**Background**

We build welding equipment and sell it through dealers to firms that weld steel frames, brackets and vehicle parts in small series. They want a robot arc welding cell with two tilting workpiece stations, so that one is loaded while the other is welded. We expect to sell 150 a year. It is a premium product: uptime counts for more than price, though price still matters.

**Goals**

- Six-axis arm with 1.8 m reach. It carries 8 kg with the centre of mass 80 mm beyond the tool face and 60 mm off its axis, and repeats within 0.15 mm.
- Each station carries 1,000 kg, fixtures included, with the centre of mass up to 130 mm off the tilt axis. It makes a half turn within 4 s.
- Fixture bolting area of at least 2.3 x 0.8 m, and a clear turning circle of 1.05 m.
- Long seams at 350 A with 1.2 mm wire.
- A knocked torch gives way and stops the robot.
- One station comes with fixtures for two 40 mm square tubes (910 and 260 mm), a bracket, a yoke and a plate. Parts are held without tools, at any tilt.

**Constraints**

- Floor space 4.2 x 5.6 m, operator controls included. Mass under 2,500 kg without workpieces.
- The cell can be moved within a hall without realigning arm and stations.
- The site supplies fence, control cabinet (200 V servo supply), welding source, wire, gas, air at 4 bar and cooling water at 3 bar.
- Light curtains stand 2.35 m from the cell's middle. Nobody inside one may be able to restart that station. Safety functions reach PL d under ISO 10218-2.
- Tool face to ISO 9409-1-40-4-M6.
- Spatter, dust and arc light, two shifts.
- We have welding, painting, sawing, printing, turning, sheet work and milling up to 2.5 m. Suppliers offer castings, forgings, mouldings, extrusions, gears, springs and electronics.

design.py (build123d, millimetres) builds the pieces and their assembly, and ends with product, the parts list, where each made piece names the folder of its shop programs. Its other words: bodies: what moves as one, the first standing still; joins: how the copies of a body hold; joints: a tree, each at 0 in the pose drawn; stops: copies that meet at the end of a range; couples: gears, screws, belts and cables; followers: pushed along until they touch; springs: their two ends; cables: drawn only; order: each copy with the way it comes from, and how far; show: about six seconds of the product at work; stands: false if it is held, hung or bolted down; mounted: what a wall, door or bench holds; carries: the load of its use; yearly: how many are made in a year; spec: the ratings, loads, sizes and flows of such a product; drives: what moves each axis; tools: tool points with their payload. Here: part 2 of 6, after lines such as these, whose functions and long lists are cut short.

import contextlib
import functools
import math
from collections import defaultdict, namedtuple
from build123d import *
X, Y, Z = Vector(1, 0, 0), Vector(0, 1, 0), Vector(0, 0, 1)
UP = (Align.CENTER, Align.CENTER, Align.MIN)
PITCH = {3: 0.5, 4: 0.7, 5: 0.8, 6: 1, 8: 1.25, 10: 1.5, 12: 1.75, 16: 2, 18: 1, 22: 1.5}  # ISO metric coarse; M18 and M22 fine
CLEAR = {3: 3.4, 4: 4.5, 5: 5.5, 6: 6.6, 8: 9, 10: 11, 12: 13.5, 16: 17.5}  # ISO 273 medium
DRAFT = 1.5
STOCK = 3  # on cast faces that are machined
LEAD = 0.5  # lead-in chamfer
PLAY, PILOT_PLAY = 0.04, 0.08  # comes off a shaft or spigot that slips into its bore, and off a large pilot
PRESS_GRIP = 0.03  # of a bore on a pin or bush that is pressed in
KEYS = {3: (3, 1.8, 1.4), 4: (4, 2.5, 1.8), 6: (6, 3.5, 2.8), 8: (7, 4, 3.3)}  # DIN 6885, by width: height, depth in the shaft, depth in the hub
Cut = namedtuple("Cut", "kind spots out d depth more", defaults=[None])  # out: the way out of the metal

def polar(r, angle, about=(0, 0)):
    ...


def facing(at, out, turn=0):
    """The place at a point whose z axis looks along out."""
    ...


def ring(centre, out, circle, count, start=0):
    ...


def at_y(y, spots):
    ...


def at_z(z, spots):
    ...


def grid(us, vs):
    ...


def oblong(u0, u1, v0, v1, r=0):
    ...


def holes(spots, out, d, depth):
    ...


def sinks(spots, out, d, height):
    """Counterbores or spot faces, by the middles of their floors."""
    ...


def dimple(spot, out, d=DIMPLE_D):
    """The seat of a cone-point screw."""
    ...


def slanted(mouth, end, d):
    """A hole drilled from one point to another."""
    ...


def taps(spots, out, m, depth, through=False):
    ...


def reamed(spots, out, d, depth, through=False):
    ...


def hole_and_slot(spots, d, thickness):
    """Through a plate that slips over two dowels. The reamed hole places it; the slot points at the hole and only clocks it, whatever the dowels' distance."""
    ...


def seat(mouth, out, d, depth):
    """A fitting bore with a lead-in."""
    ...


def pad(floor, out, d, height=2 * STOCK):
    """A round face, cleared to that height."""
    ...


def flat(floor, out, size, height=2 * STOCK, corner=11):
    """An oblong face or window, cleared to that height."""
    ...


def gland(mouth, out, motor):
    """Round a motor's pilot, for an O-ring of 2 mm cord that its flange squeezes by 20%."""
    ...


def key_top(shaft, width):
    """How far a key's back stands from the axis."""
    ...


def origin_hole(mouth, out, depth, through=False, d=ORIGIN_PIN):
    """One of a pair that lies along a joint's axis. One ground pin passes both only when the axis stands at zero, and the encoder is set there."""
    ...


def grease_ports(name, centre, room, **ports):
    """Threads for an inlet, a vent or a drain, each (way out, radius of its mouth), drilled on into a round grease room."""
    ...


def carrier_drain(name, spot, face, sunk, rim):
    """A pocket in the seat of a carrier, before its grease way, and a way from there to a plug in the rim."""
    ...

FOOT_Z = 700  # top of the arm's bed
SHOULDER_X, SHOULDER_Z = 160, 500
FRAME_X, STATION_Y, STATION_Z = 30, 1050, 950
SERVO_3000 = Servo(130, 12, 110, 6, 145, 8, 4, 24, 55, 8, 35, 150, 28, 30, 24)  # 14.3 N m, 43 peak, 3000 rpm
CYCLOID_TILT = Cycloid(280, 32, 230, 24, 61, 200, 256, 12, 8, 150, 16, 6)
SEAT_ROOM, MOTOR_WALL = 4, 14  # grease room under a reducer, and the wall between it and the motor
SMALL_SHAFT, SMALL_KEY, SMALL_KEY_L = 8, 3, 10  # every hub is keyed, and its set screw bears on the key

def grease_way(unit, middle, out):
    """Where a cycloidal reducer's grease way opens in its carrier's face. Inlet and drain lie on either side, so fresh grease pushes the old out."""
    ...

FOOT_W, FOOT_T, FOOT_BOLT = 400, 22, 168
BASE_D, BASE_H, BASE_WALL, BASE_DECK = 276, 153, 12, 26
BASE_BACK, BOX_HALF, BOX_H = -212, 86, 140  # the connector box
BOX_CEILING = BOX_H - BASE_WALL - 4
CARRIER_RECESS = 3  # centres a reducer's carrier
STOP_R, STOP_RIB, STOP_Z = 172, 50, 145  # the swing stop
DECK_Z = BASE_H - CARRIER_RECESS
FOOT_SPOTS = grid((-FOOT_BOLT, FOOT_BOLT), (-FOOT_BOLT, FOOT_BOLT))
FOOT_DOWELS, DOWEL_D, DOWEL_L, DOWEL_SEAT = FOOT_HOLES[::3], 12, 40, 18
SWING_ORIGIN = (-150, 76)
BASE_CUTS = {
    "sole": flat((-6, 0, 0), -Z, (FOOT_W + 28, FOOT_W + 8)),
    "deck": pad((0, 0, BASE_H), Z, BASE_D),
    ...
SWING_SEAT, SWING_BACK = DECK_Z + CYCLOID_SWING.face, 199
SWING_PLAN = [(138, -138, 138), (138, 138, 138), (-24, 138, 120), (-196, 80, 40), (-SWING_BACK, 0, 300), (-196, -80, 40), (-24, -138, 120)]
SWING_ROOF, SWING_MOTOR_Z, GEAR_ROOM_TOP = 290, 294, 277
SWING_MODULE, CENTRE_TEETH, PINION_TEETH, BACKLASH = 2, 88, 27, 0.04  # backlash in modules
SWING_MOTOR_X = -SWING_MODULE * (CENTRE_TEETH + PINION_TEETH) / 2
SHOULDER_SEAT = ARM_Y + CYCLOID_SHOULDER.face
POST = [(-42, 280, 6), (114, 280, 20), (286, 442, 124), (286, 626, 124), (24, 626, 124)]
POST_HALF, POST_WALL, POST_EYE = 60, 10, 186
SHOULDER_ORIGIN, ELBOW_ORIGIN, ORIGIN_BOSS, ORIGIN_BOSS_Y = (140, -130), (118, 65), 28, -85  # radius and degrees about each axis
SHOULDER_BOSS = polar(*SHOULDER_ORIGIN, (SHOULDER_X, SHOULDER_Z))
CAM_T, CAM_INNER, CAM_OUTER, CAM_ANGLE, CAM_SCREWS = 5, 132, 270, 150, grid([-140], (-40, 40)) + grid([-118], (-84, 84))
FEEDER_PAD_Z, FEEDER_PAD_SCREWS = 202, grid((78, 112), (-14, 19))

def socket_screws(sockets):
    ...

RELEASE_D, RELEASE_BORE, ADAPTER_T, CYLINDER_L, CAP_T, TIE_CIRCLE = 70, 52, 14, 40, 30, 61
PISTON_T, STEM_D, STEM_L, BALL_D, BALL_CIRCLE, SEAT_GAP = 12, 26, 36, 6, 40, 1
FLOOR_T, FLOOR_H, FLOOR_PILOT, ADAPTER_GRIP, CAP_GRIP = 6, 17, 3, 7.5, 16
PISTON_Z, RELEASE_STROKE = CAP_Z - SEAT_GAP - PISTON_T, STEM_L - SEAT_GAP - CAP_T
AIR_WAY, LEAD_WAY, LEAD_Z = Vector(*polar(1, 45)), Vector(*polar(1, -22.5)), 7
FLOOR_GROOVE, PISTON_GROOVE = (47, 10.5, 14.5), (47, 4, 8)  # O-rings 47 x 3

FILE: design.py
CYLINDER = ([(RELEASE_D - PLAY, 0), (RELEASE_D - PLAY, CYLINDER_L)], [(RELEASE_BORE, 0), (RELEASE_BORE, CYLINDER_L)])
AIR_PORT = AIR_WAY * (RELEASE_D / 2) + Z * 15
CYLINDER_CUTS = {"tie screws": holes(ring((0, 0, CYLINDER_L), Z, TIE_CIRCLE, 4), Z, CLEAR[4], 22),
                 "tie screws, far half": holes(ring((0, 0, 0), -Z, TIE_CIRCLE, 4), -Z, CLEAR[4], 18),
                 "air port": taps([AIR_PORT], AIR_WAY, 5, 10, True)}
CAP = ([(86, -3), (86, CAP_T - 8), (74, CAP_T)], [(RELEASE_D, -3), (RELEASE_D, 0), (STEM_D + 6, 0), (STEM_D + 6, CAP_T)])  # centred on the cylinder
CAP_CUTS = {"screw faces": sinks(ring((0, 0, CAP_GRIP), Z, TIE_CIRCLE, 4), Z, 8, CAP_T - CAP_GRIP),
            "tie screws": holes(ring((0, 0, CAP_GRIP), Z, TIE_CIRCLE, 4), Z, CLEAR[4], CAP_GRIP),
            "cones": Cut("countersunk", ring((0, 0, 0), -Z, BALL_CIRCLE, 3), -Z, 3.5, 4, BALL_D)}
# The piston tips about its balls. Its seal and a narrow land lie close under them and its skirt is relieved, so it is free to tip 4 degrees.
PISTON_LAND, PISTON_SKIRT = RELEASE_BORE - 0.6, RELEASE_BORE - 2
PISTON = ([(PISTON_SKIRT, 0), (PISTON_SKIRT, PISTON_GROOVE[1]), (PISTON_LAND, PISTON_GROOVE[1] + 1), (PISTON_LAND, PISTON_GROOVE[2] + 0.5), (49, PISTON_T),
           (STEM_D, PISTON_T), (STEM_D, PISTON_T + STEM_L)],)
HOLDER_SCREWS, HOLDER_DOWELS = [(-7, 0), (7, 0)], [(0, -8), (0, 8)]
BALL_SINK = 3.25
PISTON_CUTS = {"balls": sinks(ring((0, 0, PISTON_T - BALL_SINK), Z, BALL_CIRCLE, 3), Z, BALL_D + 0.1, BALL_SINK),
               "holder screws": taps(at_z(PISTON_T + STEM_L, HOLDER_SCREWS), Z, 6, 12),
               "dowels": reamed(at_z(PISTON_T + STEM_L, HOLDER_DOWELS), Z, 5, 9)}
Spring = namedtuple("Spring", "wire outer coils free fitted")
RELEASE_SPRING = Spring(2, 25, 2, 26, PISTON_Z - ADAPTER_T - FLOOR_H)
TORCH_X, TORCH_Z, TORCH_D, TORCH_L, HOLDER_T = 110, 35, 54, 145, 15
HOLDER_Z = PISTON_Z + PISTON_T + STEM_L
HOLDER = [(-26, -24, 22), (TORCH_X + 40, -42, 36), (TORCH_X + 40, 42, 36), (-26, 24, 22)]
HOLDER_CUTS = {"torch seat": seat((TORCH_X, 0, HOLDER_T), Z, TORCH_D, HOLDER_T + 0.5),
               "screws": holes(at_z(HOLDER_T, HOLDER_SCREWS), Z, CLEAR[6], HOLDER_T),
               **hole_and_slot(HOLDER_DOWELS, 5, HOLDER_T),
               "set screw": taps([(TORCH_X + 40, 0, HOLDER_T / 2)], X, 8, 14, True)}
# A brass block in the insulating body joins the hose to the neck: current and gas by the cable end in its middle, water by two nipples.
# Body and block are each clocked, and set endwise, by a cone-point screw in a dimple.
BLOCK_D, BLOCK_TAIL, BLOCK_Z = 40, 76, 98
TORCH_SHOULDER, BRAKE_Z, HOSE_ROOM, BOOT_L = HOLDER_Z + HOLDER_T - TORCH_Z, 112, 36, 22
LINER_GAP, LINER_WAY, WIRE_WAY = 16, 6, 3  # between the two liners the brake presses the bare wire against the far wall of its way
# The neck's foot stands on the floor of the block's socket, on a dowel and three O-rings. Two cone screws bear on the lower flanks of their dimples
# and press the faces together, so that 400 mm2 carry the current.
NECK_ROOT, NECK_PLUG, NECK_COLLAR, NECK_FOOT_TOP, NECK_DOWEL = 131, 26, 32, 165, (9, 0)
NECK_SCREW_Z, NECK_DRAW, NECK_DIMPLE, NECK_SCREWS = 138, 0.3, 6, [Vector(*polar(1, a)) for a in (60, 240)]
WATER_WAYS, WATER_PORTS, PORT_D, PORT_CORD, PORT_SINK = grid([0], (-12.5, 12.5)), grid([0], (-9, 9)), 3, 1.5, 1.2
# In the neck the water runs out between gas tube and current tube on one side of two ribs, turns at the head inside the nozzle's seat, and comes back
# on the other side: 1.5 K/W from the tip's seat. A PTFE sleeve and washer keep the outer tube and the nozzle dead.
# Foot, inner tubes, ribs and head are silver-soldered straight; both sleeves and the outer tube are threaded on, and all is bent as one.
NECK_D, NECK_STRAIGHT, NECK_R, NECK_ANGLE, NOZZLE_AT, NOZZLE_SEAT = 18, 252, 90, 38, 28, 28
NECK_END, NECK_WASHER_T, NOZZLE_RING_L = NOZZLE_AT + NOZZLE_SEAT, 2, 4
NECK_THREAD, NECK_HEAD_L, SOLDER_LAP, SOLDER_PLAY = 10, 22, 6, 0.1
NECK_FACE, WATER_FLOOR = NECK_END + NECK_WASHER_T, NECK_FOOT_TOP - 8
WATER_END = NECK_FACE - NECK_HEAD_L
Tube = namedtuple("Tube", "d wall root end off", defaults=[0])  # from z = root to that far past the bend, that far off the neck's line
GAS_TUBE = Tube(7, 0.5, WATER_FLOOR - 8, WATER_END + SOLDER_LAP)
CURRENT_TUBE = Tube(14, 1, NECK_FOOT_TOP - SOLDER_LAP, WATER_END + SOLDER_LAP)
WATER_BORE = CURRENT_TUBE.d - 2 * CURRENT_TUBE.wall
WATER_R = (GAS_TUBE.d + WATER_BORE) / 4
INNER_RIB, OUTER_RIB = (Tube(2.4, 0, WATER_FLOOR, WATER_END - 7, hand * WATER_R) for hand in (-1, 1))
NECK_INSULATION = Tube(15.9, 0.95, NECK_FOOT_TOP, NECK_END)
OUTER_TUBE = Tube(NECK_D, 1, NECK_FOOT_TOP + 6, NECK_END)
TORCH_BODY = ([(46, 0), (46, 18), (TORCH_D - PLAY, 26), (TORCH_D - PLAY, TORCH_SHOULDER), (58, TORCH_SHOULDER), (58, TORCH_L)],
              [(HOSE_ROOM, 0), (HOSE_ROOM, BLOCK_Z), (BLOCK_D, BLOCK_Z), (BLOCK_D, TORCH_L)])
TORCH_CUTS = {"set screw": taps([(29, 0, BRAKE_Z)], X, 8, 10, True), "wire brake": holes([(-29, 0, BRAKE_Z)], -X, 8.2, 10),
              "dimple": dimple((TORCH_D / 2, 0, TORCH_SHOULDER - HOLDER_T / 2), X)}
TORCH_BLOCK = ([(16, BLOCK_TAIL), (16, BLOCK_Z), (BLOCK_D - PLAY, BLOCK_Z), (BLOCK_D - PLAY, TORCH_L)],)
TORCH_BLOCK_CUTS = {
    "neck socket": seat((0, 0, TORCH_L), Z, NECK_PLUG, TORCH_L - NECK_ROOT),
    "gas seal": sinks([(0, 0, NECK_ROOT - PORT_SINK)], Z, 9.5, PORT_SINK),
    "water seals": sinks(at_z(NECK_ROOT - PORT_SINK, WATER_PORTS), Z, 6.3, PORT_SINK),
    "dowel": reamed(at_z(NECK_ROOT, [NECK_DOWEL]), Z, 3, 7),
    "front liner": holes([(0, 0, NECK_ROOT - PORT_SINK)], Z, LINER_WAY, NECK_ROOT - PORT_SINK - BRAKE_Z - LINER_GAP / 2),
    "cable end": taps([(0, 0, BLOCK_TAIL)], -Z, 10, 15),
    "rear liner": holes([(0, 0, BLOCK_TAIL + 15)], -Z, LINER_WAY, BRAKE_Z - LINER_GAP / 2 - BLOCK_TAIL - 15),
    "wire way": holes([(0, 0, BRAKE_Z - LINER_GAP / 2)], -Z, WIRE_WAY, LINER_GAP),
    "wire brake": taps([(-BLOCK_D / 2, 0, BRAKE_Z)], -X, 8, 12),
    "plunger": holes([(-8, 0, BRAKE_Z)], -X, 2.8, 8),
    "nipples": taps(at_z(BLOCK_Z, WATER_WAYS), -Z, 5, 7),
    "dimple": dimple((BLOCK_D / 2, 0, BRAKE_Z), X),
}
NECK_FOOT = ([(NECK_PLUG - PLAY, NECK_ROOT), (NECK_PLUG - PLAY, TORCH_L + 1), (NECK_COLLAR - 0.1, TORCH_L + 1), (NECK_COLLAR - 0.1, NECK_FOOT_TOP)],
             [(LINER_WAY, NECK_ROOT), (LINER_WAY, GAS_TUBE.root), (GAS_TUBE.d + SOLDER_PLAY, GAS_TUBE.root), (GAS_TUBE.d + SOLDER_PLAY, WATER_FLOOR),
              (WATER_BORE + 1, WATER_FLOOR), (WATER_BORE + 1, CURRENT_TUBE.root), (CURRENT_TUBE.d + SOLDER_PLAY, CURRENT_TUBE.root), (CURRENT_TUBE.d + SOLDER_PLAY, NECK_FOOT_TOP)])
NECK_FOOT_CUTS = {"dowel": holes(at_z(NECK_ROOT, [NECK_DOWEL]), -Z, 3.1, 5)}
for k, (nipple, port, way) in enumerate(zip(at_z(BLOCK_Z + 8, WATER_WAYS), at_z(NECK_ROOT, WATER_PORTS), NECK_SCREWS), 1):
    TORCH_CUTS[f"neck screw {k}"] = holes([way * 29 + Z * NECK_SCREW_Z], way, CLEAR[8], 10)
    TORCH_BLOCK_CUTS |= {f"water way {k}": slanted(port - Z * PORT_SINK, nipple, PORT_D), f"neck screw {k}": taps([way * (BLOCK_D / 2) + Z * NECK_SCREW_Z], way, 8, 8, True)}
    NECK_FOOT_CUTS |= {f"water way {k}": slanted(port, (0, math.copysign(WATER_R + 0.7, port.Y), CURRENT_TUBE.root), PORT_D),
                       f"dimple {k}": dimple(way * (NECK_PLUG / 2) + Z * (NECK_SCREW_Z + NECK_DRAW), way, NECK_DIMPLE)}
NECK_HEAD = ([(WATER_BORE - SOLDER_PLAY, 0), (WATER_BORE - SOLDER_PLAY, SOLDER_LAP), (CURRENT_TUBE.d, SOLDER_LAP), (CURRENT_TUBE.d, NECK_HEAD_L)],
             [(GAS_TUBE.d + SOLDER_PLAY, 0), (GAS_TUBE.d + SOLDER_PLAY, NECK_HEAD_L)])
NECK_HEAD_CUTS = {"diffuser": taps([(0, 0, NECK_HEAD_L)], Z, NECK_THREAD, 12)}
NECK_WASHER = ([(NECK_D - 0.2, 0), (NECK_D - 0.2, NECK_WASHER_T)], [(CURRENT_TUBE.d + 0.1, 0), (CURRENT_TUBE.d + 0.1, NECK_WASHER_T)])
NOZZLE_RING = ([(22, -NOZZLE_RING_L), (22, 0)], [(NECK_D + SOLDER_PLAY, -NOZZLE_RING_L), (NECK_D + SOLDER_PLAY, 0)])
NECK_SLEEVE = ([(42, 0), (42, 22), (30, 28), (30, 52), (22, 66)],
               [(NECK_COLLAR, 0), (NECK_COLLAR, NECK_FOOT_TOP - TORCH_L + 0.5), (NECK_D + 0.25, NECK_FOOT_TOP - TORCH_L + 0.5), (NECK_D + 0.25, 66)])
NECK_SLEEVE_CUTS = {"set screw": taps([(0, -21, 11)], -Y, 6, 6, True)}
DIFFUSER_L, DIFFUSER_STUD = 16, 10  # it screws into the neck's head along +z, and its collar keeps the washer on
DIFFUSER = ([(11, -DIFFUSER_L), (14, 3 - DIFFUSER_L), (14, -2), (16, -2), (16, 0), (NECK_THREAD, 0), (NECK_THREAD, DIFFUSER_STUD)], [(5, -DIFFUSER_L), (5, DIFFUSER_STUD)])
DIFFUSER_RELIEF = (8, 0, 2.5)
DIFFUSER_CUTS = {"spanner flat": flat((6, 0, -12), X, (24, 20), 2, 3.5), "far flat": flat((-6, 0, -12), -X, (24, 20), 2, 3.5),
                 "gas holes": holes([(6, 0, -4.5)], X, 3, 12), "tip": taps([(0, 0, -DIFFUSER_L)], -Z, 6, 9)}
TIP_L = 28

# ==== Wire feeder, in the elbow's frame: (x, z)
WIRE_Y, WIRE_Z, WIRE_D, ROLL_D = 38, 338, 1.2, 40
FEED_AT = (-62, WIRE_Z - ROLL_D / 2)  # the wire lies half sunk in the roll's V groove
PRESS_AT = (FEED_AT[0], WIRE_Z + (22 + WIRE_D) / 2)  # the pressure roll is a bearing 608
# The wire makes guides, lever and rolls live. The plate that carries them and the feed roll's hub are of laminate, so motor, valves and bracket are not.
BRACKET_T, BRACKET_Y, PLATE_T, LEVER_T = 10, 8, 12, 12
PLATE_Y = BRACKET_Y
BRACKET_FOOT, BRACKET_Z = oblong(62, 128, -30, 30, 4), FEEDER_PAD_Z + BRACKET_T
BRACKET = [(128, BRACKET_Z), (128, 234, 10), (40, 262, 20), (-62, 262, 20), (-321, 38, 8), (-297, 11, 8), (-62, 206, 30), (62, 220, 3), (62, BRACKET_Z)]
BRACKET_SCREWS = [(-62, 240), (-30, 228)]
HOSE_CLAMP_AT, BRACKET_SLOPE, HOSE_TILT, HOSE_OFF = (-296, 36), 40, 15, 32
HOSE_BOLTS = {"Hose clamp": (42, 62), "Manifold": (140, 162)}  # up the bracket from the clamp's middle
BRAKE_VALVE_AT = (95, 230)
BRACKET_CUTS = {"feeder screws": holes(at_z(0, BRACKET_SCREWS), -Z, CLEAR[6], BRACKET_T), "valve": taps(at_z(0, [BRAKE_VALVE_AT]), -Z, 8, BRACKET_T, True),
                "hose screws": holes(at_z(0, [polar(r, BRACKET_SLOPE, HOSE_CLAMP_AT) for pair in HOSE_BOLTS.values() for r in pair]), -Z, CLEAR[6], BRACKET_T)}
MANIFOLD_PORTS = {"current": (-33, 22, 14), "gas": (-30, 52, 6), "brake air": (-11, 22, 6), "release lead": (11, 22, 4), "release air": (33, 22, 6),
                  "hot water": (0, 52, 8), "cold water": (30, 52, 8)}  # across the bracket, off it, and the line's diameter
FEEDER = [(-25, 210, 14), (28, 246, 14), (52, 360, 6), (-156, 360, 6), (-186, 344, 8), (-174, 298, 8), (-120, 288, 14), (-72, 216, 14)]
FEEDER_PLATE = [*FEEDER[:3], (24, 396, 8), (-112, 396, 8), *FEEDER[3:]]
FEEDER_COVER_H, FEEDER_COVER_SCREWS = 42, [(-52, 262), (14, 298), (-158, 312)]
FEEDER_SEAM = [(-16, 326), (-16, 328), (-69, 330), (-79, 287), (-77, 286.5), (-67.5, 328)]
GUIDE_L, GUIDE_W, GUIDE_H, COUPLING_M, COUPLING_STUD = 36, 30, 28, 12, 20
GUIDE_OFF, GUIDE_NOSE, GUIDE_TUBE_D = 84, 9, 5  # from the nip to a guide's middle, and to the point of its tube
GUIDES = (FEED_AT[0] - GUIDE_OFF, FEED_AT[0] + GUIDE_OFF)  # inlet, outlet
INLET_L, OUTLET_L = 60, 55
INLET_X, OUTLET_X = GUIDES[0] - GUIDE_L / 2 - INLET_L, GUIDES[1] + GUIDE_L / 2 + OUTLET_L
GUIDE_SCREWS = [(GUIDES[0] + u, WIRE_Z - 8) for u in (-10, 10)] + [(GUIDES[1] + u, WIRE_Z + 8) for u in (-10, 10)]
LEVER_PIVOT, LEVER_TOP, VALVE_AT = (8, 376), 384, (-2, 252)
SWING_BOLT_AT = (-119, 352)  # it flips back out of the lever's fork, and keeps its setting
LEVER = [(-130, 366, 3), (-84, 366, 8), (-74, 338, 9), (-50, 338, 9), (-40, 366, 8), (20, 364, 8), (20, 388, 8), (-60, LEVER_TOP, 40), (-130, LEVER_TOP, 5)]
FEED_SPRING = Spring(1.8, 12, 5, 25, 20)
FEED_SCREWS = [polar(29, a, FEED_AT) for a in (30, 150, 270)]
FEEDER_PLATE_CUTS = {"lever": taps(at_z(0, [LEVER_PIVOT]), -Z, 6, PLATE_T, True), "swing bolt": taps(at_z(0, [SWING_BOLT_AT]), -Z, 5, PLATE_T, True),
                     "valve": taps(at_z(0, [VALVE_AT]), -Z, 8, PLATE_T, True), "cover": taps(at_z(0, FEEDER_COVER_SCREWS), -Z, 4, PLATE_T, True),
                     "bracket": holes(at_z(0, BRACKET_SCREWS), -Z, CLEAR[6], PLATE_T), "screws": holes(at_z(0, FEED_SCREWS + GUIDE_SCREWS), -Z, CLEAR[5], PLATE_T)}
LEVER_CUTS = {"fork": flat((SWING_BOLT_AT[0] + 3.5, LEVER_TOP - 9, LEVER_T / 2), -X, (28, CLEAR[6]), 15, 3.2),
              "pivot": holes(at_z(0, [LEVER_PIVOT]), -Z, 8.1, LEVER_T), "roll": taps(at_z(0, [PRESS_AT]), -Z, 8, LEVER_T, True)}
GUIDE_WIRE_Y = WIRE_Y - PLATE_Y - PLATE_T - GUIDE_W / 2
GUIDE_CUTS = {"coupling": taps([(-GUIDE_L / 2, GUIDE_WIRE_Y, 0)], -X, COUPLING_M, COUPLING_STUD + 3), "tube": reamed([(GUIDE_L / 2, GUIDE_WIRE_Y, 0)], X, GUIDE_TUBE_D, 12, True),
              "screws": taps(at_y(-GUIDE_W / 2, [(-10, -8), (10, -8)]), -Y, 5, 10),
              "set screw": taps([(13, GUIDE_W / 2, 0)], Y, 4, GUIDE_W / 2 - GUIDE_WIRE_Y - 1.5, True)}
ROLL_W, ROLL_PILOT, ROLL_CIRCLE, HUB_L, FEED_SHAFT = 10, 19, 28, 21, 10
FEED_ROLL = ([(ROLL_D, 0), (ROLL_D, ROLL_W)], [(ROLL_PILOT, 0), (ROLL_PILOT, ROLL_W)])
FEED_GROOVE = (ROLL_D - 2 * WIRE_D, ROLL_W / 2)  # root and middle of a V of 60 degrees
FEED_ROLL_CUTS = {"screws": holes(ring((0, 0, 0), -Z, ROLL_CIRCLE, 3, 90), -Z, CLEAR[4], ROLL_W)}
ROLL_HUB = ([(ROLL_PILOT - PLAY, 0), (ROLL_PILOT - PLAY, ROLL_W), (37, ROLL_W), (37, HUB_L)], [(FEED_SHAFT, 0), (FEED_SHAFT, HUB_L)])
ROLL_HUB_CUTS = {"keyway": Cut("keyway", [(0, 4.7, HUB_L)], Z, SMALL_KEY, 13.5, 6.2), "set screw": taps([(0, 18.5, 15.5)], Y, 4, 14, True),
                 "screws": taps(ring((0, 0, ROLL_W), -Z, ROLL_CIRCLE, 3, 90), -Z, 4, HUB_L - ROLL_W, True)}

SKIN_T, DECK_T, SOLE_T = 6, 12, 20
# Chassis and frames are too large for the mill, so none of their faces is machined. Each seat is cast in epoxy resin after welding,
# and its holes are drilled through a jig with a magnetic drill.
PAD_HALF, PAD_T, BED_T, CHOCK_T = 212, 25, 3, 5  # the arm's bed is cast against a ground plate
ROBOT_PAD = oblong(-PAD_HALF, PAD_HALF, -PAD_HALF, PAD_HALF, 20)
END_X, END_W, END_HALF, END_H = 1560, 240, 1170, 700  # the end beams
BEAM_HALF, BEAM_LOW, BEAM_TOP = 300, 120, FOOT_Z - BED_T - PAD_T
END_WINDOWS = [oblong(y - 45, y + 45, 60, 170, 15) for y in (-1030, 1030)] + [oblong(-150, 150, 300, 560, 40)]
END_TOOLING = grid((-600, 600), [600]) + [(0, 100)]  # hold the plate while its edges are broken
BEAM_WINDOWS = [oblong(x - 110, x + 110, 400, 560, 35) for x in (-1000, 1000)] + [oblong(x - 110, x + 110, 170, 270, 12) for x in (-550, 550)]
ROBOT_PAD_CUTS = {"foot bolts": taps(at_z(PAD_T, FOOT_SPOTS), Z, 16, PAD_T, True), "dowels": reamed(at_z(PAD_T, FOOT_DOWELS), Z, DOWEL_D, PAD_T + 1, True)}
CELL_SOCKETS = [(150, y) for y in (-120, -60, 0, 60, 120)]
DECK_SOCKETS = {"Power socket": CELL_SOCKETS[::4], "Signal socket": CELL_SOCKETS[1:4]}
RETURN_SOCKETS, DECK_EARTH = grid([50], (-60, 60)), (90, 0)
# The two zone sensors look up at the swing housing's cam, from slices of hollow section on the deck
ZONE_R, ZONE_BRACKET_L, SENSOR_M, SENSOR_L, SENSOR_GAP, SENSOR_NUT_T = 250, 50, 18, 70, 4, 4
ZONE_SENSORS, SENSOR_Z = grid([-FRAME_X], (-ZONE_R, ZONE_R)), FOOT_Z + SWING_SEAT - CAM_T - SENSOR_GAP
# Each headstock is a small weldment that the mill takes whole. On three jack screws, and 3 mm any way on its bolts, it is turned (by up to 1.4 degrees)
# until a laser in its faceplate stays on the middle of the tail bearing all round; then its chock is poured.
HEAD_BOLTS, HEAD_JACKS, HEAD_HOLE = grid((22, 128, 210), (-75, 75)), [(22, 0), (169, -75), (169, 75)], 18
CHOCK_HALF = END_HALF - STATION_Y - 2
TILT_CELL, CELL_BOX_SCREWS = 200, grid([0], (-38, 38))  # backs up the tilt encoder
HEAD_DECK_CUTS = {"sockets": taps(at_z(DECK_T, socket_screws(DECK_SOCKETS)), Z, 3, DECK_T, True), "earth": taps(at_z(0, [DECK_EARTH]), -Z, 5, DECK_T, True),
                  "headstocks": taps(at_z(DECK_T, [(x, y + hand * STATION_Y) for hand in (-1, 1) for x, y in HEAD_BOLTS]), Z, 12, DECK_T, True)}
# A stop button at both ends of each loading side. The site's light curtains stand 2350 from the middle, beyond the frames' sweep (1558) and the torch's reach (2307).
# Each station's only ready button is on a post outside its curtain, in view of the whole station. It faces outward, so a hand from inside breaks the curtain
# before it reaches it, and the press does not count. The post's duct runs along the fence from the head beam
BOXES = {"Stop box": (34, {"Stop button": 0}), "Button box": (53, {"Stop button": -24, "Ready button": 24})}  # half its length, and where its buttons sit
STOP_BOX_AT, BUTTON_BOX_H, BOX_GLAND = (END_W / 2, 640), 56, (20, 14)
BOX_SCREWS = {name: (-half - 11, half + 11) for name, (half, _) in BOXES.items()}
Section = namedtuple("Section", "w h wall r")  # EN 10219 hollow sections
DUCT_SECTION, DUCT_Z, DUCT_WAY, DUCT_BOLTS, DUCT_PLATE_T = Section(60, 60, 4, 8), 60, 25, grid((-52, 52), [0]), 10
READY_Y, READY_Z, READY_POST_L, GRIP_HOLE = 2420, 1070, 1170, 16
DUCT_HALF = DUCT_SECTION.w / 2
DUCT_L = READY_Y - DUCT_HALF - END_HALF - DUCT_PLATE_T
END_CAP, GLAND_HOLE = oblong(SKIN_T, END_W - SKIN_T, SOLE_T, END_H - DECK_T), BOX_GLAND[0] + 0.5
END_CAP_CUTS = {"stop box": taps(at_z(SKIN_T, [(END_W / 2 + u, STOP_BOX_AT[1]) for u in BOX_SCREWS["Stop box"]]), Z, 5, SKIN_T, True)}
HEAD_CAP_CUTS = END_CAP_CUTS | {"duct": taps(at_z(SKIN_T, [(END_W / 2 + u, DUCT_Z) for u, _ in DUCT_BOLTS]), Z, 8, SKIN_T, True)}
BUTTON_POST_CUTS = {"duct": holes([(-DUCT_HALF, 0, DUCT_Z - DUCT_PLATE_T)], -X, GRIP_HOLE, DUCT_SECTION.wall), "gland": holes([(DUCT_HALF, 0, READY_Z)], X, GLAND_HOLE, DUCT_SECTION.wall),
                    "button box": taps([(DUCT_HALF, 0, READY_Z + u) for u in BOX_SCREWS["Button box"]], X, 5, DUCT_SECTION.wall, True)}
STAND_AT, STAND_H, CONDUIT_AT = (620, 200), 85, (100, -62)  # where the lines from the welding source, the bottle and the wire drum are plugged in
# The loops lie on the deck behind the screen. They leave 2500 of hose pack between its clamps, of which the furthest pose takes 2450 with bends of 3.5 diameters
HOSE_LOOP, CONDUIT_LOOP = -710, -790  # their far ends, from the stand
STAND = [(-25, -STAND_H), (190, -STAND_H), (190, 22, 10), (-25, 22, 10)]
# The live wire passes the stand in a plate of laminate, with 8 mm of air round its coupling
CONDUIT_HOLE, CONDUIT_PLATE, CONDUIT_SCREWS = COUPLING_M + 16, oblong(-32, 32, -15, 15, 5), grid((-24, 24), [0])
CONDUIT_PLATE_CUTS = {"coupling": taps([(0, 0, 0)], -Z, COUPLING_M, PLATE_T, True), "screws": holes(at_z(0, CONDUIT_SCREWS), -Z, CLEAR[5], PLATE_T)}
STAND_CUTS = {"screws": holes(at_z(0, grid(sum(HOSE_BOLTS.values(), ()), [0])), -Z, CLEAR[6], BRACKET_T),
              "insulator": taps(at_z(0, [(CONDUIT_AT[0] + u, CONDUIT_AT[1]) for u, _ in CONDUIT_SCREWS]), -Z, 5, BRACKET_T, True)}
POST_W, POST_L, POST_X, SCREEN_Y, BUTTON_Z = 90, 870, 1645, 430, 600
POST_SECTION = Section(POST_W, POST_W, 4, 8)
CELL_CABLE_WAYS = grid([200], (200 - STATION_Y, STATION_Y - 200)) + grid([POST_X - END_X], (-SCREEN_Y, SCREEN_Y))
DECK_TOOLING = [(POST_X - END_X + u, y + u) for y in (-SCREEN_Y, SCREEN_Y) for u in (-28, 28)]  # inside the posts; they hold the deck while its edges are broken
ROPE_D, ROPE_Z, ROPE_SAG, ROPE_HALF, ROPE_STUD = 4, 1556, 96, POST_X - POST_W / 2, 16
POST_CUTS = {"rope": holes([(-POST_W / 2, 0, ROPE_Z - END_H)], -X, CLEAR[6], 4), "stop button": holes([(0, -POST_W / 2, BUTTON_Z)], -Y, 22.5, 4),
             "tie hole": holes([(-POST_W / 2, 0, ROPE_Z - 36 - END_H)], -X, 20, 4)}
SCREEN_X, SCREEN_LOW, FOLD, FOLD_DEPTH, FOLDS = -1415, 120, 135, 17, 22  # even folds
SCREEN_DIP = {10: 25, 11: 85, 12: 135, 13: 65}  # by fold: where it is let down for the arm
SCREEN_T, HEM_T, HEM_H = 1, 3, 45

# ==== Frames and positioners: x along the tilt axis, z out of the frame's top
FRAME_L, FRAME_W, RAIL_W, RAIL_H, RAIL_WALL = 3000, 960, 80, 120, 6
RAIL_SECTION, PEDESTAL_SECTION = Section(RAIL_W, RAIL_H, RAIL_WALL, 12), Section(120, 200, 6, 12)
ZONE_BRACKET_CUTS = {name: holes([way * (PEDESTAL_SECTION.h / 2)], way, d, PEDESTAL_SECTION.wall) for name, way, d in (("sensor", Z, SENSOR_M + 0.5), ("lead", -Z, GRIP_HOLE))}
RAIL_Y, FRAME_TOP = (FRAME_W - RAIL_W) / 2, RAIL_H / 2
RAIL_HOLES = [290 * k - 1305 for k in range(10)]
RAIL_CUTS = {name: holes(at_z(hand * FRAME_TOP, grid(RAIL_HOLES, [0])), Z * hand, CLEAR[12], RAIL_WALL) for name, hand in (("top", 1), ("underside", -1))}
STRIP_L, STRIP_W, STRIP_T = 2860, 30, 12  # inside the rails, for the fixtures' bolts
STRIP_CUTS = {"bolts": taps(at_z(STRIP_T / 2, grid(RAIL_HOLES, [0])), Z, 12, STRIP_T, True)}
FRAME_LUGS = [595 * k - 1020 for k in range(4)]
VENT_Z, DOUBLER, DOUBLER_T = -30, oblong(-58, 58, -58, 58, 3), 10  # the doubler stiffens the frame's end opposite the tail shaft
FRAME_END_CUTS = {"vent": taps([(0, RAIL_W / 2, VENT_Z)], Y, 12, RAIL_WALL, True)}  # open for welding, then shut with a bolt
# The faceplate is centred on the reducer's carrier. The frame is laid in its tail bearing unstrained, and resin is poured behind its head plate and round the two dowels.
# A sheet of laminate and a bush on each bolt, here and under the tail bearing, leave the welding current no way from the frame but the brush.
INSULATOR_T, DOWEL_POT = 3, 18
Bush = namedtuple("Bush", "m d flange length")
BRUSH_BUSH, FRAME_BUSH, PILLOW_BUSH, BUSH_LIP = Bush(6, 8, 14, 8), Bush(12, 15, 28, 19), Bush(16, 19, 36, 22), 3
END_PLATE_T, FACEPLATE_D, FACEPLATE_T, FACEPLATE_GRIP = 20, 360, 33, 13
FACEPLATE_BOLTS, FACEPLATE_DOWELS, TILT_ORIGIN_R = grid((-130, 0, 130), (-85, 85)), [(-95, 85), (95, -85)], 165
FACEPLATE_SCREWS = ring((0, 0, CARRIER_RECESS + FACEPLATE_GRIP), Z, CYCLOID_TILT.out_circle, 6)
FACEPLATE_CUTS = {"carrier seat": seat((0, 0, 0), -Z, CYCLOID_TILT.carrier, CARRIER_RECESS),
                  "screw faces": sinks(FACEPLATE_SCREWS, Z, 26, FACEPLATE_T - FACEPLATE_GRIP - CARRIER_RECESS),
                  "screws": holes(FACEPLATE_SCREWS, Z, CLEAR[16], FACEPLATE_GRIP),
                  "frame bolts": taps(at_z(FACEPLATE_T, FACEPLATE_BOLTS), Z, 12, FACEPLATE_T, True),
                  "dowels": reamed(at_z(FACEPLATE_T, FACEPLATE_DOWELS), Z, DOWEL_D, FACEPLATE_T + 1, True),
                  **carrier_drain("tilt", grease_way(CYCLOID_TILT, (0, 0, CARRIER_RECESS), Z), -Z, 14, FACEPLATE_D / 2),
                  "tilt origin": origin_hole((0, TILT_ORIGIN_R, FACEPLATE_T), Z, FACEPLATE_T + 1, True)}
HEAD_PLATE_CUTS = {"bolts": holes(at_z(END_PLATE_T, FACEPLATE_BOLTS), Z, FRAME_BUSH.d + 1, END_PLATE_T),
                   "dowels": holes(at_z(END_PLATE_T, [(x, -y) for x, y in FACEPLATE_DOWELS]), Z, DOWEL_POT, END_PLATE_T)}
HEAD_JOINT, HEAD_GAP = oblong(-152, 152, -104, 104, 22), BED_T + INSULATOR_T
TILT_SEAT = FRAME_L / 2 + END_PLATE_T + HEAD_GAP + FACEPLATE_T - CARRIER_RECESS + CYCLOID_TILT.face
HEADSTOCK_T, HEAD_T, HEAD_HALF, HEAD_Z = 50, CYCLOID_TILT.pilot_h + SEAT_ROOM + MOTOR_WALL, 138, END_H + CHOCK_T + END_PLATE_T
HEADSTOCK = [(-HEAD_HALF, HEAD_Z - STATION_Z), (HEAD_HALF, HEAD_Z - STATION_Z), (HEAD_HALF, HEAD_HALF + 4, 60), (-HEAD_HALF, HEAD_HALF + 4, 60)]
HEAD_RIBS = (-100, 100 + DECK_T)
HEAD_FOOT_CUTS = {"jacks": taps(at_z(END_PLATE_T, HEAD_JACKS), Z, 12, END_PLATE_T, True),
                  "cell box": taps(at_z(END_PLATE_T, [(TILT_CELL, y) for _, y in CELL_BOX_SCREWS]), Z, 4, 11)}

HEADSTOCK_CUTS = {"reducer face": pad((0, 0, HEAD_T), Z, CYCLOID_TILT.od + 20, HEADSTOCK_T - HEAD_T),
                  "reducer seat": seat((0, 0, HEAD_T), Z, CYCLOID_TILT.pilot, HEAD_T - MOTOR_WALL),
                  "motor seat": seat((0, 0, MOTOR_WALL), Z, SERVO_3000.pilot, MOTOR_WALL + 0.5),
                  "gland": gland((0, 0, 0), -Z, SERVO_3000),
                  "reducer screws": taps(ring((0, 0, HEAD_T), Z, CYCLOID_TILT.circle, 8, 22.5), Z, 12, 20),
                  "motor screws": taps(ring((0, 0, 0), -Z, SERVO_3000.circle, 4, 45), -Z, 8, MOTOR_WALL, True),
                  "tilt origin": origin_hole((0, -TILT_ORIGIN_R, HEADSTOCK_T), Z, 16),
                  **grease_ports("tilt", (0, 0, MOTOR_WALL + SEAT_ROOM / 2), CYCLOID_TILT.pilot, inlet=(Y, HEAD_HALF + 4))}
TAIL_X, TAIL_D, PILLOW_H, PILLOW_BOLTS, BRUSH_X = -1665, 50, 57.2, 159, 55  # UCP210
TAIL_ROOT = 90  # the collar's 8 mm fillet weld bears 16 MPa at the rated load
TAIL_SHAFT = ([(TAIL_D - 0.02, 0), (TAIL_D - 0.02, END_PLATE_T), (TAIL_ROOT, END_PLATE_T), (TAIL_ROOT, 45), (TAIL_D - 0.02, 90), (TAIL_D - 0.02, 215)],)
BRUSH_SCREWS, BRUSH_FOOT, BUSH_HOLE = grid([0], (-32, 32)), 6, BRUSH_BUSH.d + 0.2
SHIM_T = 2  # chosen at assembly, to level the frame
PILLOW_SPOTS = grid([0], (-PILLOW_BOLTS / 2, PILLOW_BOLTS / 2))
PILLOW_SLOTS = [oblong(-10, 10, y - 11.5, y + 11.5, 10) for _, y in PILLOW_SPOTS]
TAIL_PAD, TAIL_PAD_Z = oblong(-75, 80, -115, 115, 10), STATION_Z - PILLOW_H - SHIM_T - INSULATOR_T - END_PLATE_T
TAIL_PAD_CUTS = {"bearing": taps(at_z(END_PLATE_T, PILLOW_SPOTS), Z, 16, END_PLATE_T, True),
                 "brush": taps(at_z(END_PLATE_T, [(BRUSH_X, y) for _, y in BRUSH_SCREWS]), Z, 6, 13)}

# ==== Fixtures on the near frame
# They carry the welding current: all are bare steel, oiled, ground bright where they meet the work and each other; the rails are masked under the plates.
WORK_PLAY = 0.2  # between a workpiece and each of its stops
FIXTURE_T, SUBPLATE_T, NEST_T, JIG_T, JIG_GAP = 10, 8, 8, 20, 10
FIXTURE_Z = FRAME_TOP + FIXTURE_T
SUBPLATE_Z, JIG_Z = FIXTURE_Z + SUBPLATE_T, FIXTURE_Z + JIG_GAP + JIG_T
LEFT_PLATE = [(-770, -475, 4), (680, -475, 4), (680, 10, 4), (305, 10, 20), (305, 480, 4), (-770, 480, 4)]
LEFT_WINDOW = oblong(-530, -160, -290, 0, 8)
LEFT_BOLTS = grid(RAIL_HOLES[2:7], [-RAIL_Y]) + grid(RAIL_HOLES[2:6], [RAIL_Y])
RIGHT_PLATE, RIGHT_BOLTS = oblong(700, 1335, -480, 480, 4), grid(RAIL_HOLES[7::2], (-RAIL_Y, RAIL_Y))
UNDER_PLATE, UNDER_BOLTS = oblong(-1430, 760, -470, 470, 4), grid(RAIL_HOLES[:8:7] + RAIL_HOLES[3:4], (-RAIL_Y, RAIL_Y))
UNDER_WINDOWS = [oblong(*w, 6) for w in ((-1238, -1060, -68, 76), (-430, -295, -207, -58), (412, 622, 95, 325), (170, 288, 120, 332))]
UNDER_SUBPLATE = oblong(392, 642, 75, 345, 5)
WINDOW_PLATE, WINDOW_SLOT, WINDOW_PLATES = oblong(-110, 110, -95, 95, 5), oblong(-10, 10, -50, 50, 5), [(-1149, 4), (-362, -132)]  # under the first two windows
TONGUED_WINDOWS = [[(428, y, 5), (606, y, 5), (606, y + 72, 5), (545, y + 72), (545, y + 42, 4), (485, y + 42, 4), (485, y + 72), (428, y + 72, 5)] for y in (118, 248)]
SPARE_BOLTS = [(RAIL_HOLES[1], -RAIL_Y), (RAIL_HOLES[6], RAIL_Y)]
SUBPLATES = {"bar": (-765, 278, 84, 420), "post": (-110, 248, -212, -20), "bracket": (262, 678, -416, 0)}
SUBPLATE_BOLTS = {name: grid((x0 + 28, x1 - 36), (y0 + 32, y1 - 30)) for name, (x0, x1, y0, y1) in SUBPLATES.items()}
BAR_AT, BAR_ANGLE, BAR_L, BAR_W, NEST_FLOOR = (-268, 262), 5, 910, 40, 10
CLAMP_REACH, CLAMP_PAD, CLAMP_SCREWS = 85, NEST_FLOOR + BAR_W, grid((-14, 14), (-20, 20))[::3]
CLAMPS = {"bar": [("lying", -560, 176, 135, "Red"), ("upright", -275, 176, 95, "Grey"), ("lying", 112, 228, 135, "Red"), ("upright", -250, 349, 275, "Grey"),
                  ("upright", 10, 201, 95, "Grey"), ("upright", -660, 142, 95, "Grey")],
          "post": [("upright", 60, -160, 90, "Grey"), ("lying", 185, -135, 135, "Grey")],
          "bracket": [("upright", 345, -258, 0, "Orange"), ("upright", 620, -185, 180, "Red"), ("lying", 570, -360, 127, "Grey")]}  # kind, x, y, heading, grip
SHORT_BAR_AT, SHORT_BAR_L = (76, -75), 260
BAR_LUGS, BAR_LUG_R = [(-586, 340), (-64, 386)], 35
BRACKET_SLOT = oblong(351, 359, -187, -121, 3)
# A pin in its boss and a tongue between its legs locate the work bracket
BOSS_AT, BOSS_BORE, BOSS_PIN_FOOT, CHANNEL, TONGUE_Y = (581, -268), 36, 20, (417, 545), -146
BOSS_PIN = ([(BOSS_PIN_FOOT + PRESS_GRIP, 0.5 - SUBPLATE_T), (BOSS_PIN_FOOT + PRESS_GRIP, 0), (BOSS_BORE - WORK_PLAY, 0), (BOSS_BORE - WORK_PLAY, 30), (28, 42)],)
PEG_AT, PEG_D, PEG_L = (-42, -165), 30, 90
JIG_BASE, JIG_WINDOW = oblong(803, 1210, -268, 373, 6), oblong(882, 988, -202, -40, 10)
JIG_FEET = (-240, 345)
WALL_T, WALLS, WALL_X, YOKE_X, YOKE_LIP = 10, (140, 176), (876, 1130), 866, -30
JIG_WALL = [(WALL_X[0], 0), (WALL_X[1], 0), (WALL_X[1], 100, 30), (WALL_X[0], 100, 6)]
TENON, TENON_L = (896, 1110), 16  # the wall bears on the front of a slot in the base and is welded into it from below, so both its corners are free for the work
WALL_SLOT = oblong(TENON[0] - 0.2, TENON[1] + 0.2, WALLS[0], WALLS[0] + 14.5)
PUSH_X, CRADLES, PLUNGER_Z, PLUNGER_END = 1085, ((-205, 1), (350, -1)), 36, 164  # y and sense of the two push clamps
THRUST_PEG = (PUSH_X, YOKE_LIP + PEG_D / 2)  # stands in the base like the wall; it locates the yoke and backs its lip in line with the plunger
# The work plate lies between the stop block and the rear cradle's third ear
CRADLE_STOP = WALL_X[1] + WORK_PLAY - PUSH_X
CRADLE = [(-105, -22, 12), (105, -22, 12), (105, 44, 12), (66, 48, 8), (66, 158, 8), (105, 162, 12), (105, 202, 12), (CRADLE_STOP, 202, 3), (CRADLE_STOP, 152, 2),
          (-52, 152, 6), (-52, 48, 8), (-105, 44, 12)]
CRADLE_T, CRADLE_BOLTS, CRADLE_DOWELS, PUSH_SCREWS = 15, [(-84, 0), (84, 0), (84, 182)], grid((-84, 84), [28]), grid((-22, 22), (20, 110))
CRADLE_CUTS = {"clamp": taps(at_z(CRADLE_T, PUSH_SCREWS), Z, 6, CRADLE_T, True), **hole_and_slot(CRADLE_DOWELS, 8, CRADLE_T)}
CHEEK_X, CHEEK_TIES, CHEEK_TIE_D = 40, grid([137], (16, 54.5)), 10
STOP_BLOCK, STOP_BLOCK_DOWELS = oblong(822, WALL_X[0] - WORK_PLAY, 160, 260, 2), grid([842], (174, 246))
STOP_BLOCK_CUTS = {"dowels": reamed(at_z(JIG_T, STOP_BLOCK_DOWELS), Z, 8, JIG_T + 1, True)}
SIDE_STOPS = ((1240, 0), (778, 180))  # x and heading; they keep the jig's base, and their pins reach over it
SIDE_STOP_CUTS = {"pins": reamed(at_z(JIG_T, grid((-55, 55), [JIG_GAP + JIG_T + 6.5])), Z, DOWEL_D, JIG_T + 1, True)}


def on_cradles(spots):
    return [(PUSH_X + u, y + sense * v) for y, sense in CRADLES for u, v in spots]


def clamp_screws(name):
    return [tuple((Pos(x, y) * Rot(0, 0, heading) * Pos(*spot)).position)[:2] for _, x, y, heading, _ in CLAMPS[name] for spot in CLAMP_SCREWS]


LEFT_PLATE_CUTS = {"subplates": taps(at_z(FIXTURE_T, sum(SUBPLATE_BOLTS.values(), [])), Z, 8, FIXTURE_T, True)}
SUBPLATE_CUTS = {name: {"clamps": taps(at_z(SUBPLATE_T, clamp_screws(name)), Z, 6, SUBPLATE_T, True)} for name in SUBPLATES}
SUBPLATE_CUTS["bracket"]["boss pin"] = reamed(at_z(SUBPLATE_T, [BOSS_AT]), Z, BOSS_PIN_FOOT, SUBPLATE_T + 1, True)
JIG_CUTS = {"cradles": taps(at_z(JIG_T, on_cradles(CRADLE_BOLTS)), Z, 12, JIG_T, True),
            "dowels": reamed(at_z(JIG_T, on_cradles(CRADLE_DOWELS) + STOP_BLOCK_DOWELS), Z, 8, JIG_T + 1, True)}

# ==== Standard screws: head diameter (across flats for hexagons), head height, key
HEADS = {"ISO4762": {3: (5.5, 3, 2.5), 4: (7, 4, 3), 5: (8.5, 5, 4), 6: (10, 6, 5), 8: (13, 8, 6), 10: (16, 10, 8), 12: (18, 12, 10), 16: (24, 16, 14)},
         "ISO4017": {8: (13, 5.3, 0), 12: (18, 7.5, 0), 16: (24, 10, 0)}, "ISO10642": {6: (13.44, 0, 4)},
         "ISO4026": {m: (m, 0, m / 2) for m in (4, 5, 6, 8, 12)}}
SCREW_NAMES = {"ISO4762": "Cap screw", "ISO4017": "Bolt", "ISO10642": "Countersunk screw", "ISO4026": "Set screw"}
WASHERS = {6: (12, 6.4, 1.6), 10: (20, 10.5, 2), 12: (24, 13, 2.5), 16: (30, 17, 3)}  # ISO 7089: outside, bore, thickness
WIDE_WASHER = (35, 13, 5)  # DIN 6340 M12
BEARINGS = {"688": (8, 10.6, 16, 5), "608": (8, 12.5, 22, 7), "6805": (25, 28.8, 37, 7), "6810": (50, 55, 65, 7)}  # bore, inner ring, outside, width

# ==== Finishes
RED, GREY, BLACK, DARK, BRIGHT, ZINC = "#ee3d1c paint", "#70747c paint", "#1d1d20 paint", "#3f403b paint", "steel", "zinc steel"
BARE, EARTH, HOT, COLD = "#3f403b steel", "#9cc030 plastic", "#c8323c rubber", "#3c5ab4 rubber"


# ==== Sketches and features that many pieces share
def outline(corners, inset=0):
    """A polygon (u, v, corner radius), listed anticlockwise, with its edges moved inward by inset."""
    ends = []
    for before, here, after in zip(corners[-1:] + corners[:-1], corners, corners[1:] + corners[:1]):
        corner = Vector(*here[:2])
        a, b = (corner - Vector(*before[:2])).normalized(), (Vector(*after[:2]) - corner).normalized()
        turn = math.atan2(a.cross(b).Z, a.dot(b))
        corner += (Z.cross(a) + Z.cross(b)) * (inset / (1 + a.dot(b)))
        r = max(here[2] - math.copysign(1, turn) * inset, 1) if len(here) > 2 else 0
        leg = r * math.tan(abs(turn) / 2)
        ends.append((corner - a * leg, corner + (b - a).normalized() * (math.hypot(r, leg) - r), corner + b * leg))
    edges = []
    for here, after in zip(ends, ends[1:] + ends[:1]):
        if (here[2] - here[0]).length > 1e-6:
            edges.append(Edge.make_three_point_arc(*here))
        if (after[0] - here[2]).length > 1e-6:
            edges.append(Edge.make_line(here[2], after[0]))
    return upward(Face(Wire(edges)))


def upward(face):
    return face if face.normal_at().Z > 0 else -face


def disc(d, at=(0, 0)):
    return Face(Wire.make_circle(d / 2, Plane((*at, 0))))


def side(y):
    """The plane across y on which (u, v) is (x, z)."""
    return Plane.XZ.offset(-y)


def mound(face, plane, height, edge=0, draft=DRAFT):
    """A drafted solid that rises from a plane (or sinks, if height is negative), its far edge rounded."""
    way = plane.z_dir * math.copysign(1, height)
    start = plane * face
    with BuildPart() as part:
        extrude(start if start.normal_at().dot(way) > 0 else -start, abs(height), taper=draft)
        if edge:
            fillet(part.faces().sort_by(Axis(plane.origin, way))[-1].edges(), edge)
    return part.part


def lathe_line(steps, sense):
    """The (r, z) line of an outside (sense 1) or a bore (-1) from (diameter, z) steps, with square edges chamfered."""
    line = [Vector(d / 2, z) for d, z in steps]
    line = [line[0] - X * (2 * sense), *line, line[-1] - X * (2 * sense)]
    out = []
    for a, b, c in zip(line, line[1:], line[2:]):
        u, v = (b - a).normalized(), (c - b).normalized()
        square = u.cross(v).Z * sense > 0.99 and min((b - a).length, (c - b).length) > 2 * LEAD
        out += [b - u * LEAD, b + v * LEAD] if square else [b]
    return [(p.X, p.Y) for p in out]


def turn(outside, bore=None):
    """Revolves a turned piece about z. A bore that starts at diameter 0 is left out."""
    inner = lathe_line(bore, -1) if bore and bore[0][0] else [(0, outside[0][1]), (0, outside[-1][1])]
    revolve(Plane.XZ * outline(lathe_line(outside, 1) + inner[::-1]), Axis.Z)


def spun(line, place=Location()):
    """A solid of revolution from (diameter, z) points; a third number rounds that corner."""
    line = [(d / 2, *rest) for d, *rest in line]
    line = [(0, line[0][1])] * bool(line[0][0]) + line + [(0, line[-1][1])] * bool(line[-1][0])
    return place * Solid.revolve(Plane.XZ * outline(line), 360, Axis.Z)


def rod(d, z0, z1, at=(0, 0), mode=Mode.ADD):
    with Locations((*at, z0)):
        Cylinder(d / 2, z1 - z0, align=UP, mode=mode)


def block(x0, x1, y0, y1, z0, z1, mode=Mode.ADD):
    with Locations(((x0 + x1) / 2, (y0 + y1) / 2, (z0 + z1) / 2)):
        Box(abs(x1 - x0), abs(y1 - y0), abs(z1 - z0), mode=mode)


def fitted_key(shaft, width, z0, z1):
    """The DIN 6885 key that a bought shaft is sold with, on +x."""
    block(0, key_top(shaft, width), 0.01 - width / 2, width / 2 - 0.01, z0, z1)


def hub_keyway(bore, width, z0, z1):
    """DIN 6885, on +x."""
    block(0, bore / 2 + KEYS[width][2], -width / 2, width / 2, z0, z1, Mode.SUBTRACT)


def tap_drill(m):
    return round(m - PITCH[m], 1)


def cutter(cut):
    """The room that one face, seat or hole takes, below z = 0."""
    d, low = cut.d, -cut.depth
    if cut.kind in ("flat", "slot"):
        w, h = cut.more
        return Solid.extrude(outline(oblong(-w / 2, w / 2, -h / 2, h / 2, d / 2)), Z * low)
    if cut.kind == "keyway":
        return Solid.extrude(outline(oblong(-d / 2, d / 2, -cut.more / 2, cut.more / 2, d / 2)), Z * low)
    if cut.kind == "spigot":
        rim = [(d / 2, low), (cut.more / 2, low), (cut.more / 2, 0), (d / 2 - LEAD, 0), (d / 2, -LEAD)]
        return Solid.revolve(Plane.XZ * outline(rim), 360, Axis.Z)
    if cut.kind == "seat":
        return spun([(d, low), (d, -LEAD), (d + 2 * LEAD, 0)])
    if cut.kind == "countersunk":
        return spun([(d, low), (d, (d - cut.more) / 2), (cut.more + 2, 1)])
    if cut.kind == "tap" and not cut.more:
        core, floor = tap_drill(d), low - 2 * PITCH[d]
        return spun([(0, floor - 0.3 * core), (core, floor), (core, low), (d, low), (d, 0)])
    return spun([(d, low), (d, 0)])


def machine(*cuts):
    """Takes faces, seats and holes off the piece that is being built."""
    drilled = [cut for cut in cuts if cut.kind in ("drill", "tap", "ream", "countersunk")]
    for batch in [[cut] for cut in cuts if cut not in drilled] + [drilled] * bool(drilled):
        add([facing(p, cut.out) * tool for cut, tool in zip(batch, map(cutter, batch)) for p in cut.spots], mode=Mode.SUBTRACT)


def gear_face(module, teeth):
    """Involute teeth of 20 degrees, one of them on +x."""
    pitch = module * teeth / 2
    base, root, tip = pitch * math.cos(math.radians(20)), pitch - 1.25 * module, pitch + module
    involute = lambda r: math.tan(math.acos(min(base / r, 1))) - math.acos(min(base / r, 1))
    half = lambda r: math.degrees((math.pi / 2 - BACKLASH) / teeth + involute(pitch) - involute(r))
    edges = []
    for a in (360 * k / teeth for k in range(teeth)):
        edges += [Edge.make_three_point_arc(*[polar(r, a - half(r)) for r in (root, pitch, tip)]),
                  Edge.make_line(polar(tip, a - half(tip)), polar(tip, a + half(tip))),
                  Edge.make_three_point_arc(*[polar(r, a + half(r)) for r in (tip, pitch, root)]),
                  Edge.make_line(polar(root, a + half(root)), polar(root, a + 360 / teeth - half(root)))]
    return upward(Face(Wire(edges)))


def sheet(corners, thickness, windows=(), bores=()):
    """A flat piece on z = 0 with its windows (corner lists) and round holes (diameter, spots)."""
    extrude(outline(corners), thickness)
    cutouts = [outline(w) for w in windows] + [disc(d, p) for d, spots in bores for p in spots]
    if cutouts:
        extrude(cutouts, thickness, dir=Z, mode=Mode.SUBTRACT)


# ==== Castings: each is its skin as poured, less its cores, less its machining
def casting(skin, cores, cuts):
    with BuildPart() as part:
        add(skin)
        for core in cores:
            add(core, mode=Mode.SUBTRACT)
        machine(*cuts.values())
    return part.part


@functools.cache
def base_skin():
    half, floor = FOOT_W / 2, Plane.XY.offset(-STOCK)
    quarter = [(half - 40, -70, 40), (half - 40, 70, 40), (half, 128, 30), (half, half, 32), (128, half, 30)]
    foot = [(*tuple(Vector(x, y).rotate(Axis.Z, a))[:2], r) for a in (0, 90, 180, 270) for x, y, r in quarter]
    with BuildPart() as skin:
        add(mound(outline(foot), floor, FOOT_T + STOCK, 3))
        add(mound(disc(BASE_D), floor, BASE_H + 2 * STOCK, 8))
        add(spun([(BASE_D + 14, FOOT_T - 2), (BASE_D - 6, FOOT_T + 10)]))  # blend into the foot
        add(mound(outline(oblong(BASE_BACK - 5.5, -60, -BOX_HALF, BOX_HALF, 8)), floor, BOX_H + STOCK, 4))
        add(mound(outline(oblong(100, STOP_R + 28, -STOP_RIB / 2 - 3, STOP_RIB / 2 + 3, 9)), floor, BASE_H - 3, 3))
        add(mound(disc(38, SWING_ORIGIN), floor, DECK_Z + STOCK, 3))
    return skin.part


@functools.cache
def base_cores():
    floor = Plane.XY.offset(-STOCK)
    box = outline(oblong(BASE_BACK + BASE_WALL, -60, BASE_WALL - BOX_HALF, BOX_HALF - BASE_WALL, 22))
    with BuildPart() as core:
        for face, top in ((disc(BASE_D - 2 * BASE_WALL), BASE_H - BASE_DECK), (box, BOX_CEILING)):
            add(mound(face, floor, top + STOCK, 8))
            add(mound(face, floor, -40))
    return [core.part]


def make_base():
    return casting(base_skin(), base_cores(), BASE_CUTS)


def gable(low, high, half):
    """A room along x whose floor rises and whose roof falls away from y = 0 by the draft."""
    fall = half * math.tan(math.radians(DRAFT))
    end = [(0, low), (half, low + fall), (half, high - fall), (0, high), (-half, high - fall), (-half, low + fall)]
    return Solid.extrude(Plane.YZ.offset(-2 * half) * outline(end), X * (4 * half))


@functools.cache
def swing_skin():
    centre = (SHOULDER_X, SHOULDER_Z)
    with BuildPart() as skin:
        extrude(Plane.XY.offset(SWING_SEAT - 10) * outline(SWING_PLAN), 110)
        add(gable(SWING_SEAT - 2 * STOCK, SWING_ROOF, 150), mode=Mode.INTERSECT)
        for hand in (1, -1):
            add(mound(outline(POST), side(0), hand * POST_HALF, 4))
            add(mound(outline(oblong(SWING_MOTOR_X - 68, SWING_MOTOR_X + 66, 270, SWING_MOTOR_Z + 5, 5)), side(0), hand * 68))
        add(mound(disc(232, centre), side(5 - POST_HALF), 5 - POST_HALF - SHOULDER_SEAT + STOCK))
        add(mound(disc(218, centre), side(POST_HALF - 5), -7 - STOCK))
        add(mound(disc(ORIGIN_BOSS, SHOULDER_BOSS), side(5 - POST_HALF), 5 - POST_HALF - ORIGIN_BOSS_Y, 3))
    return skin.part
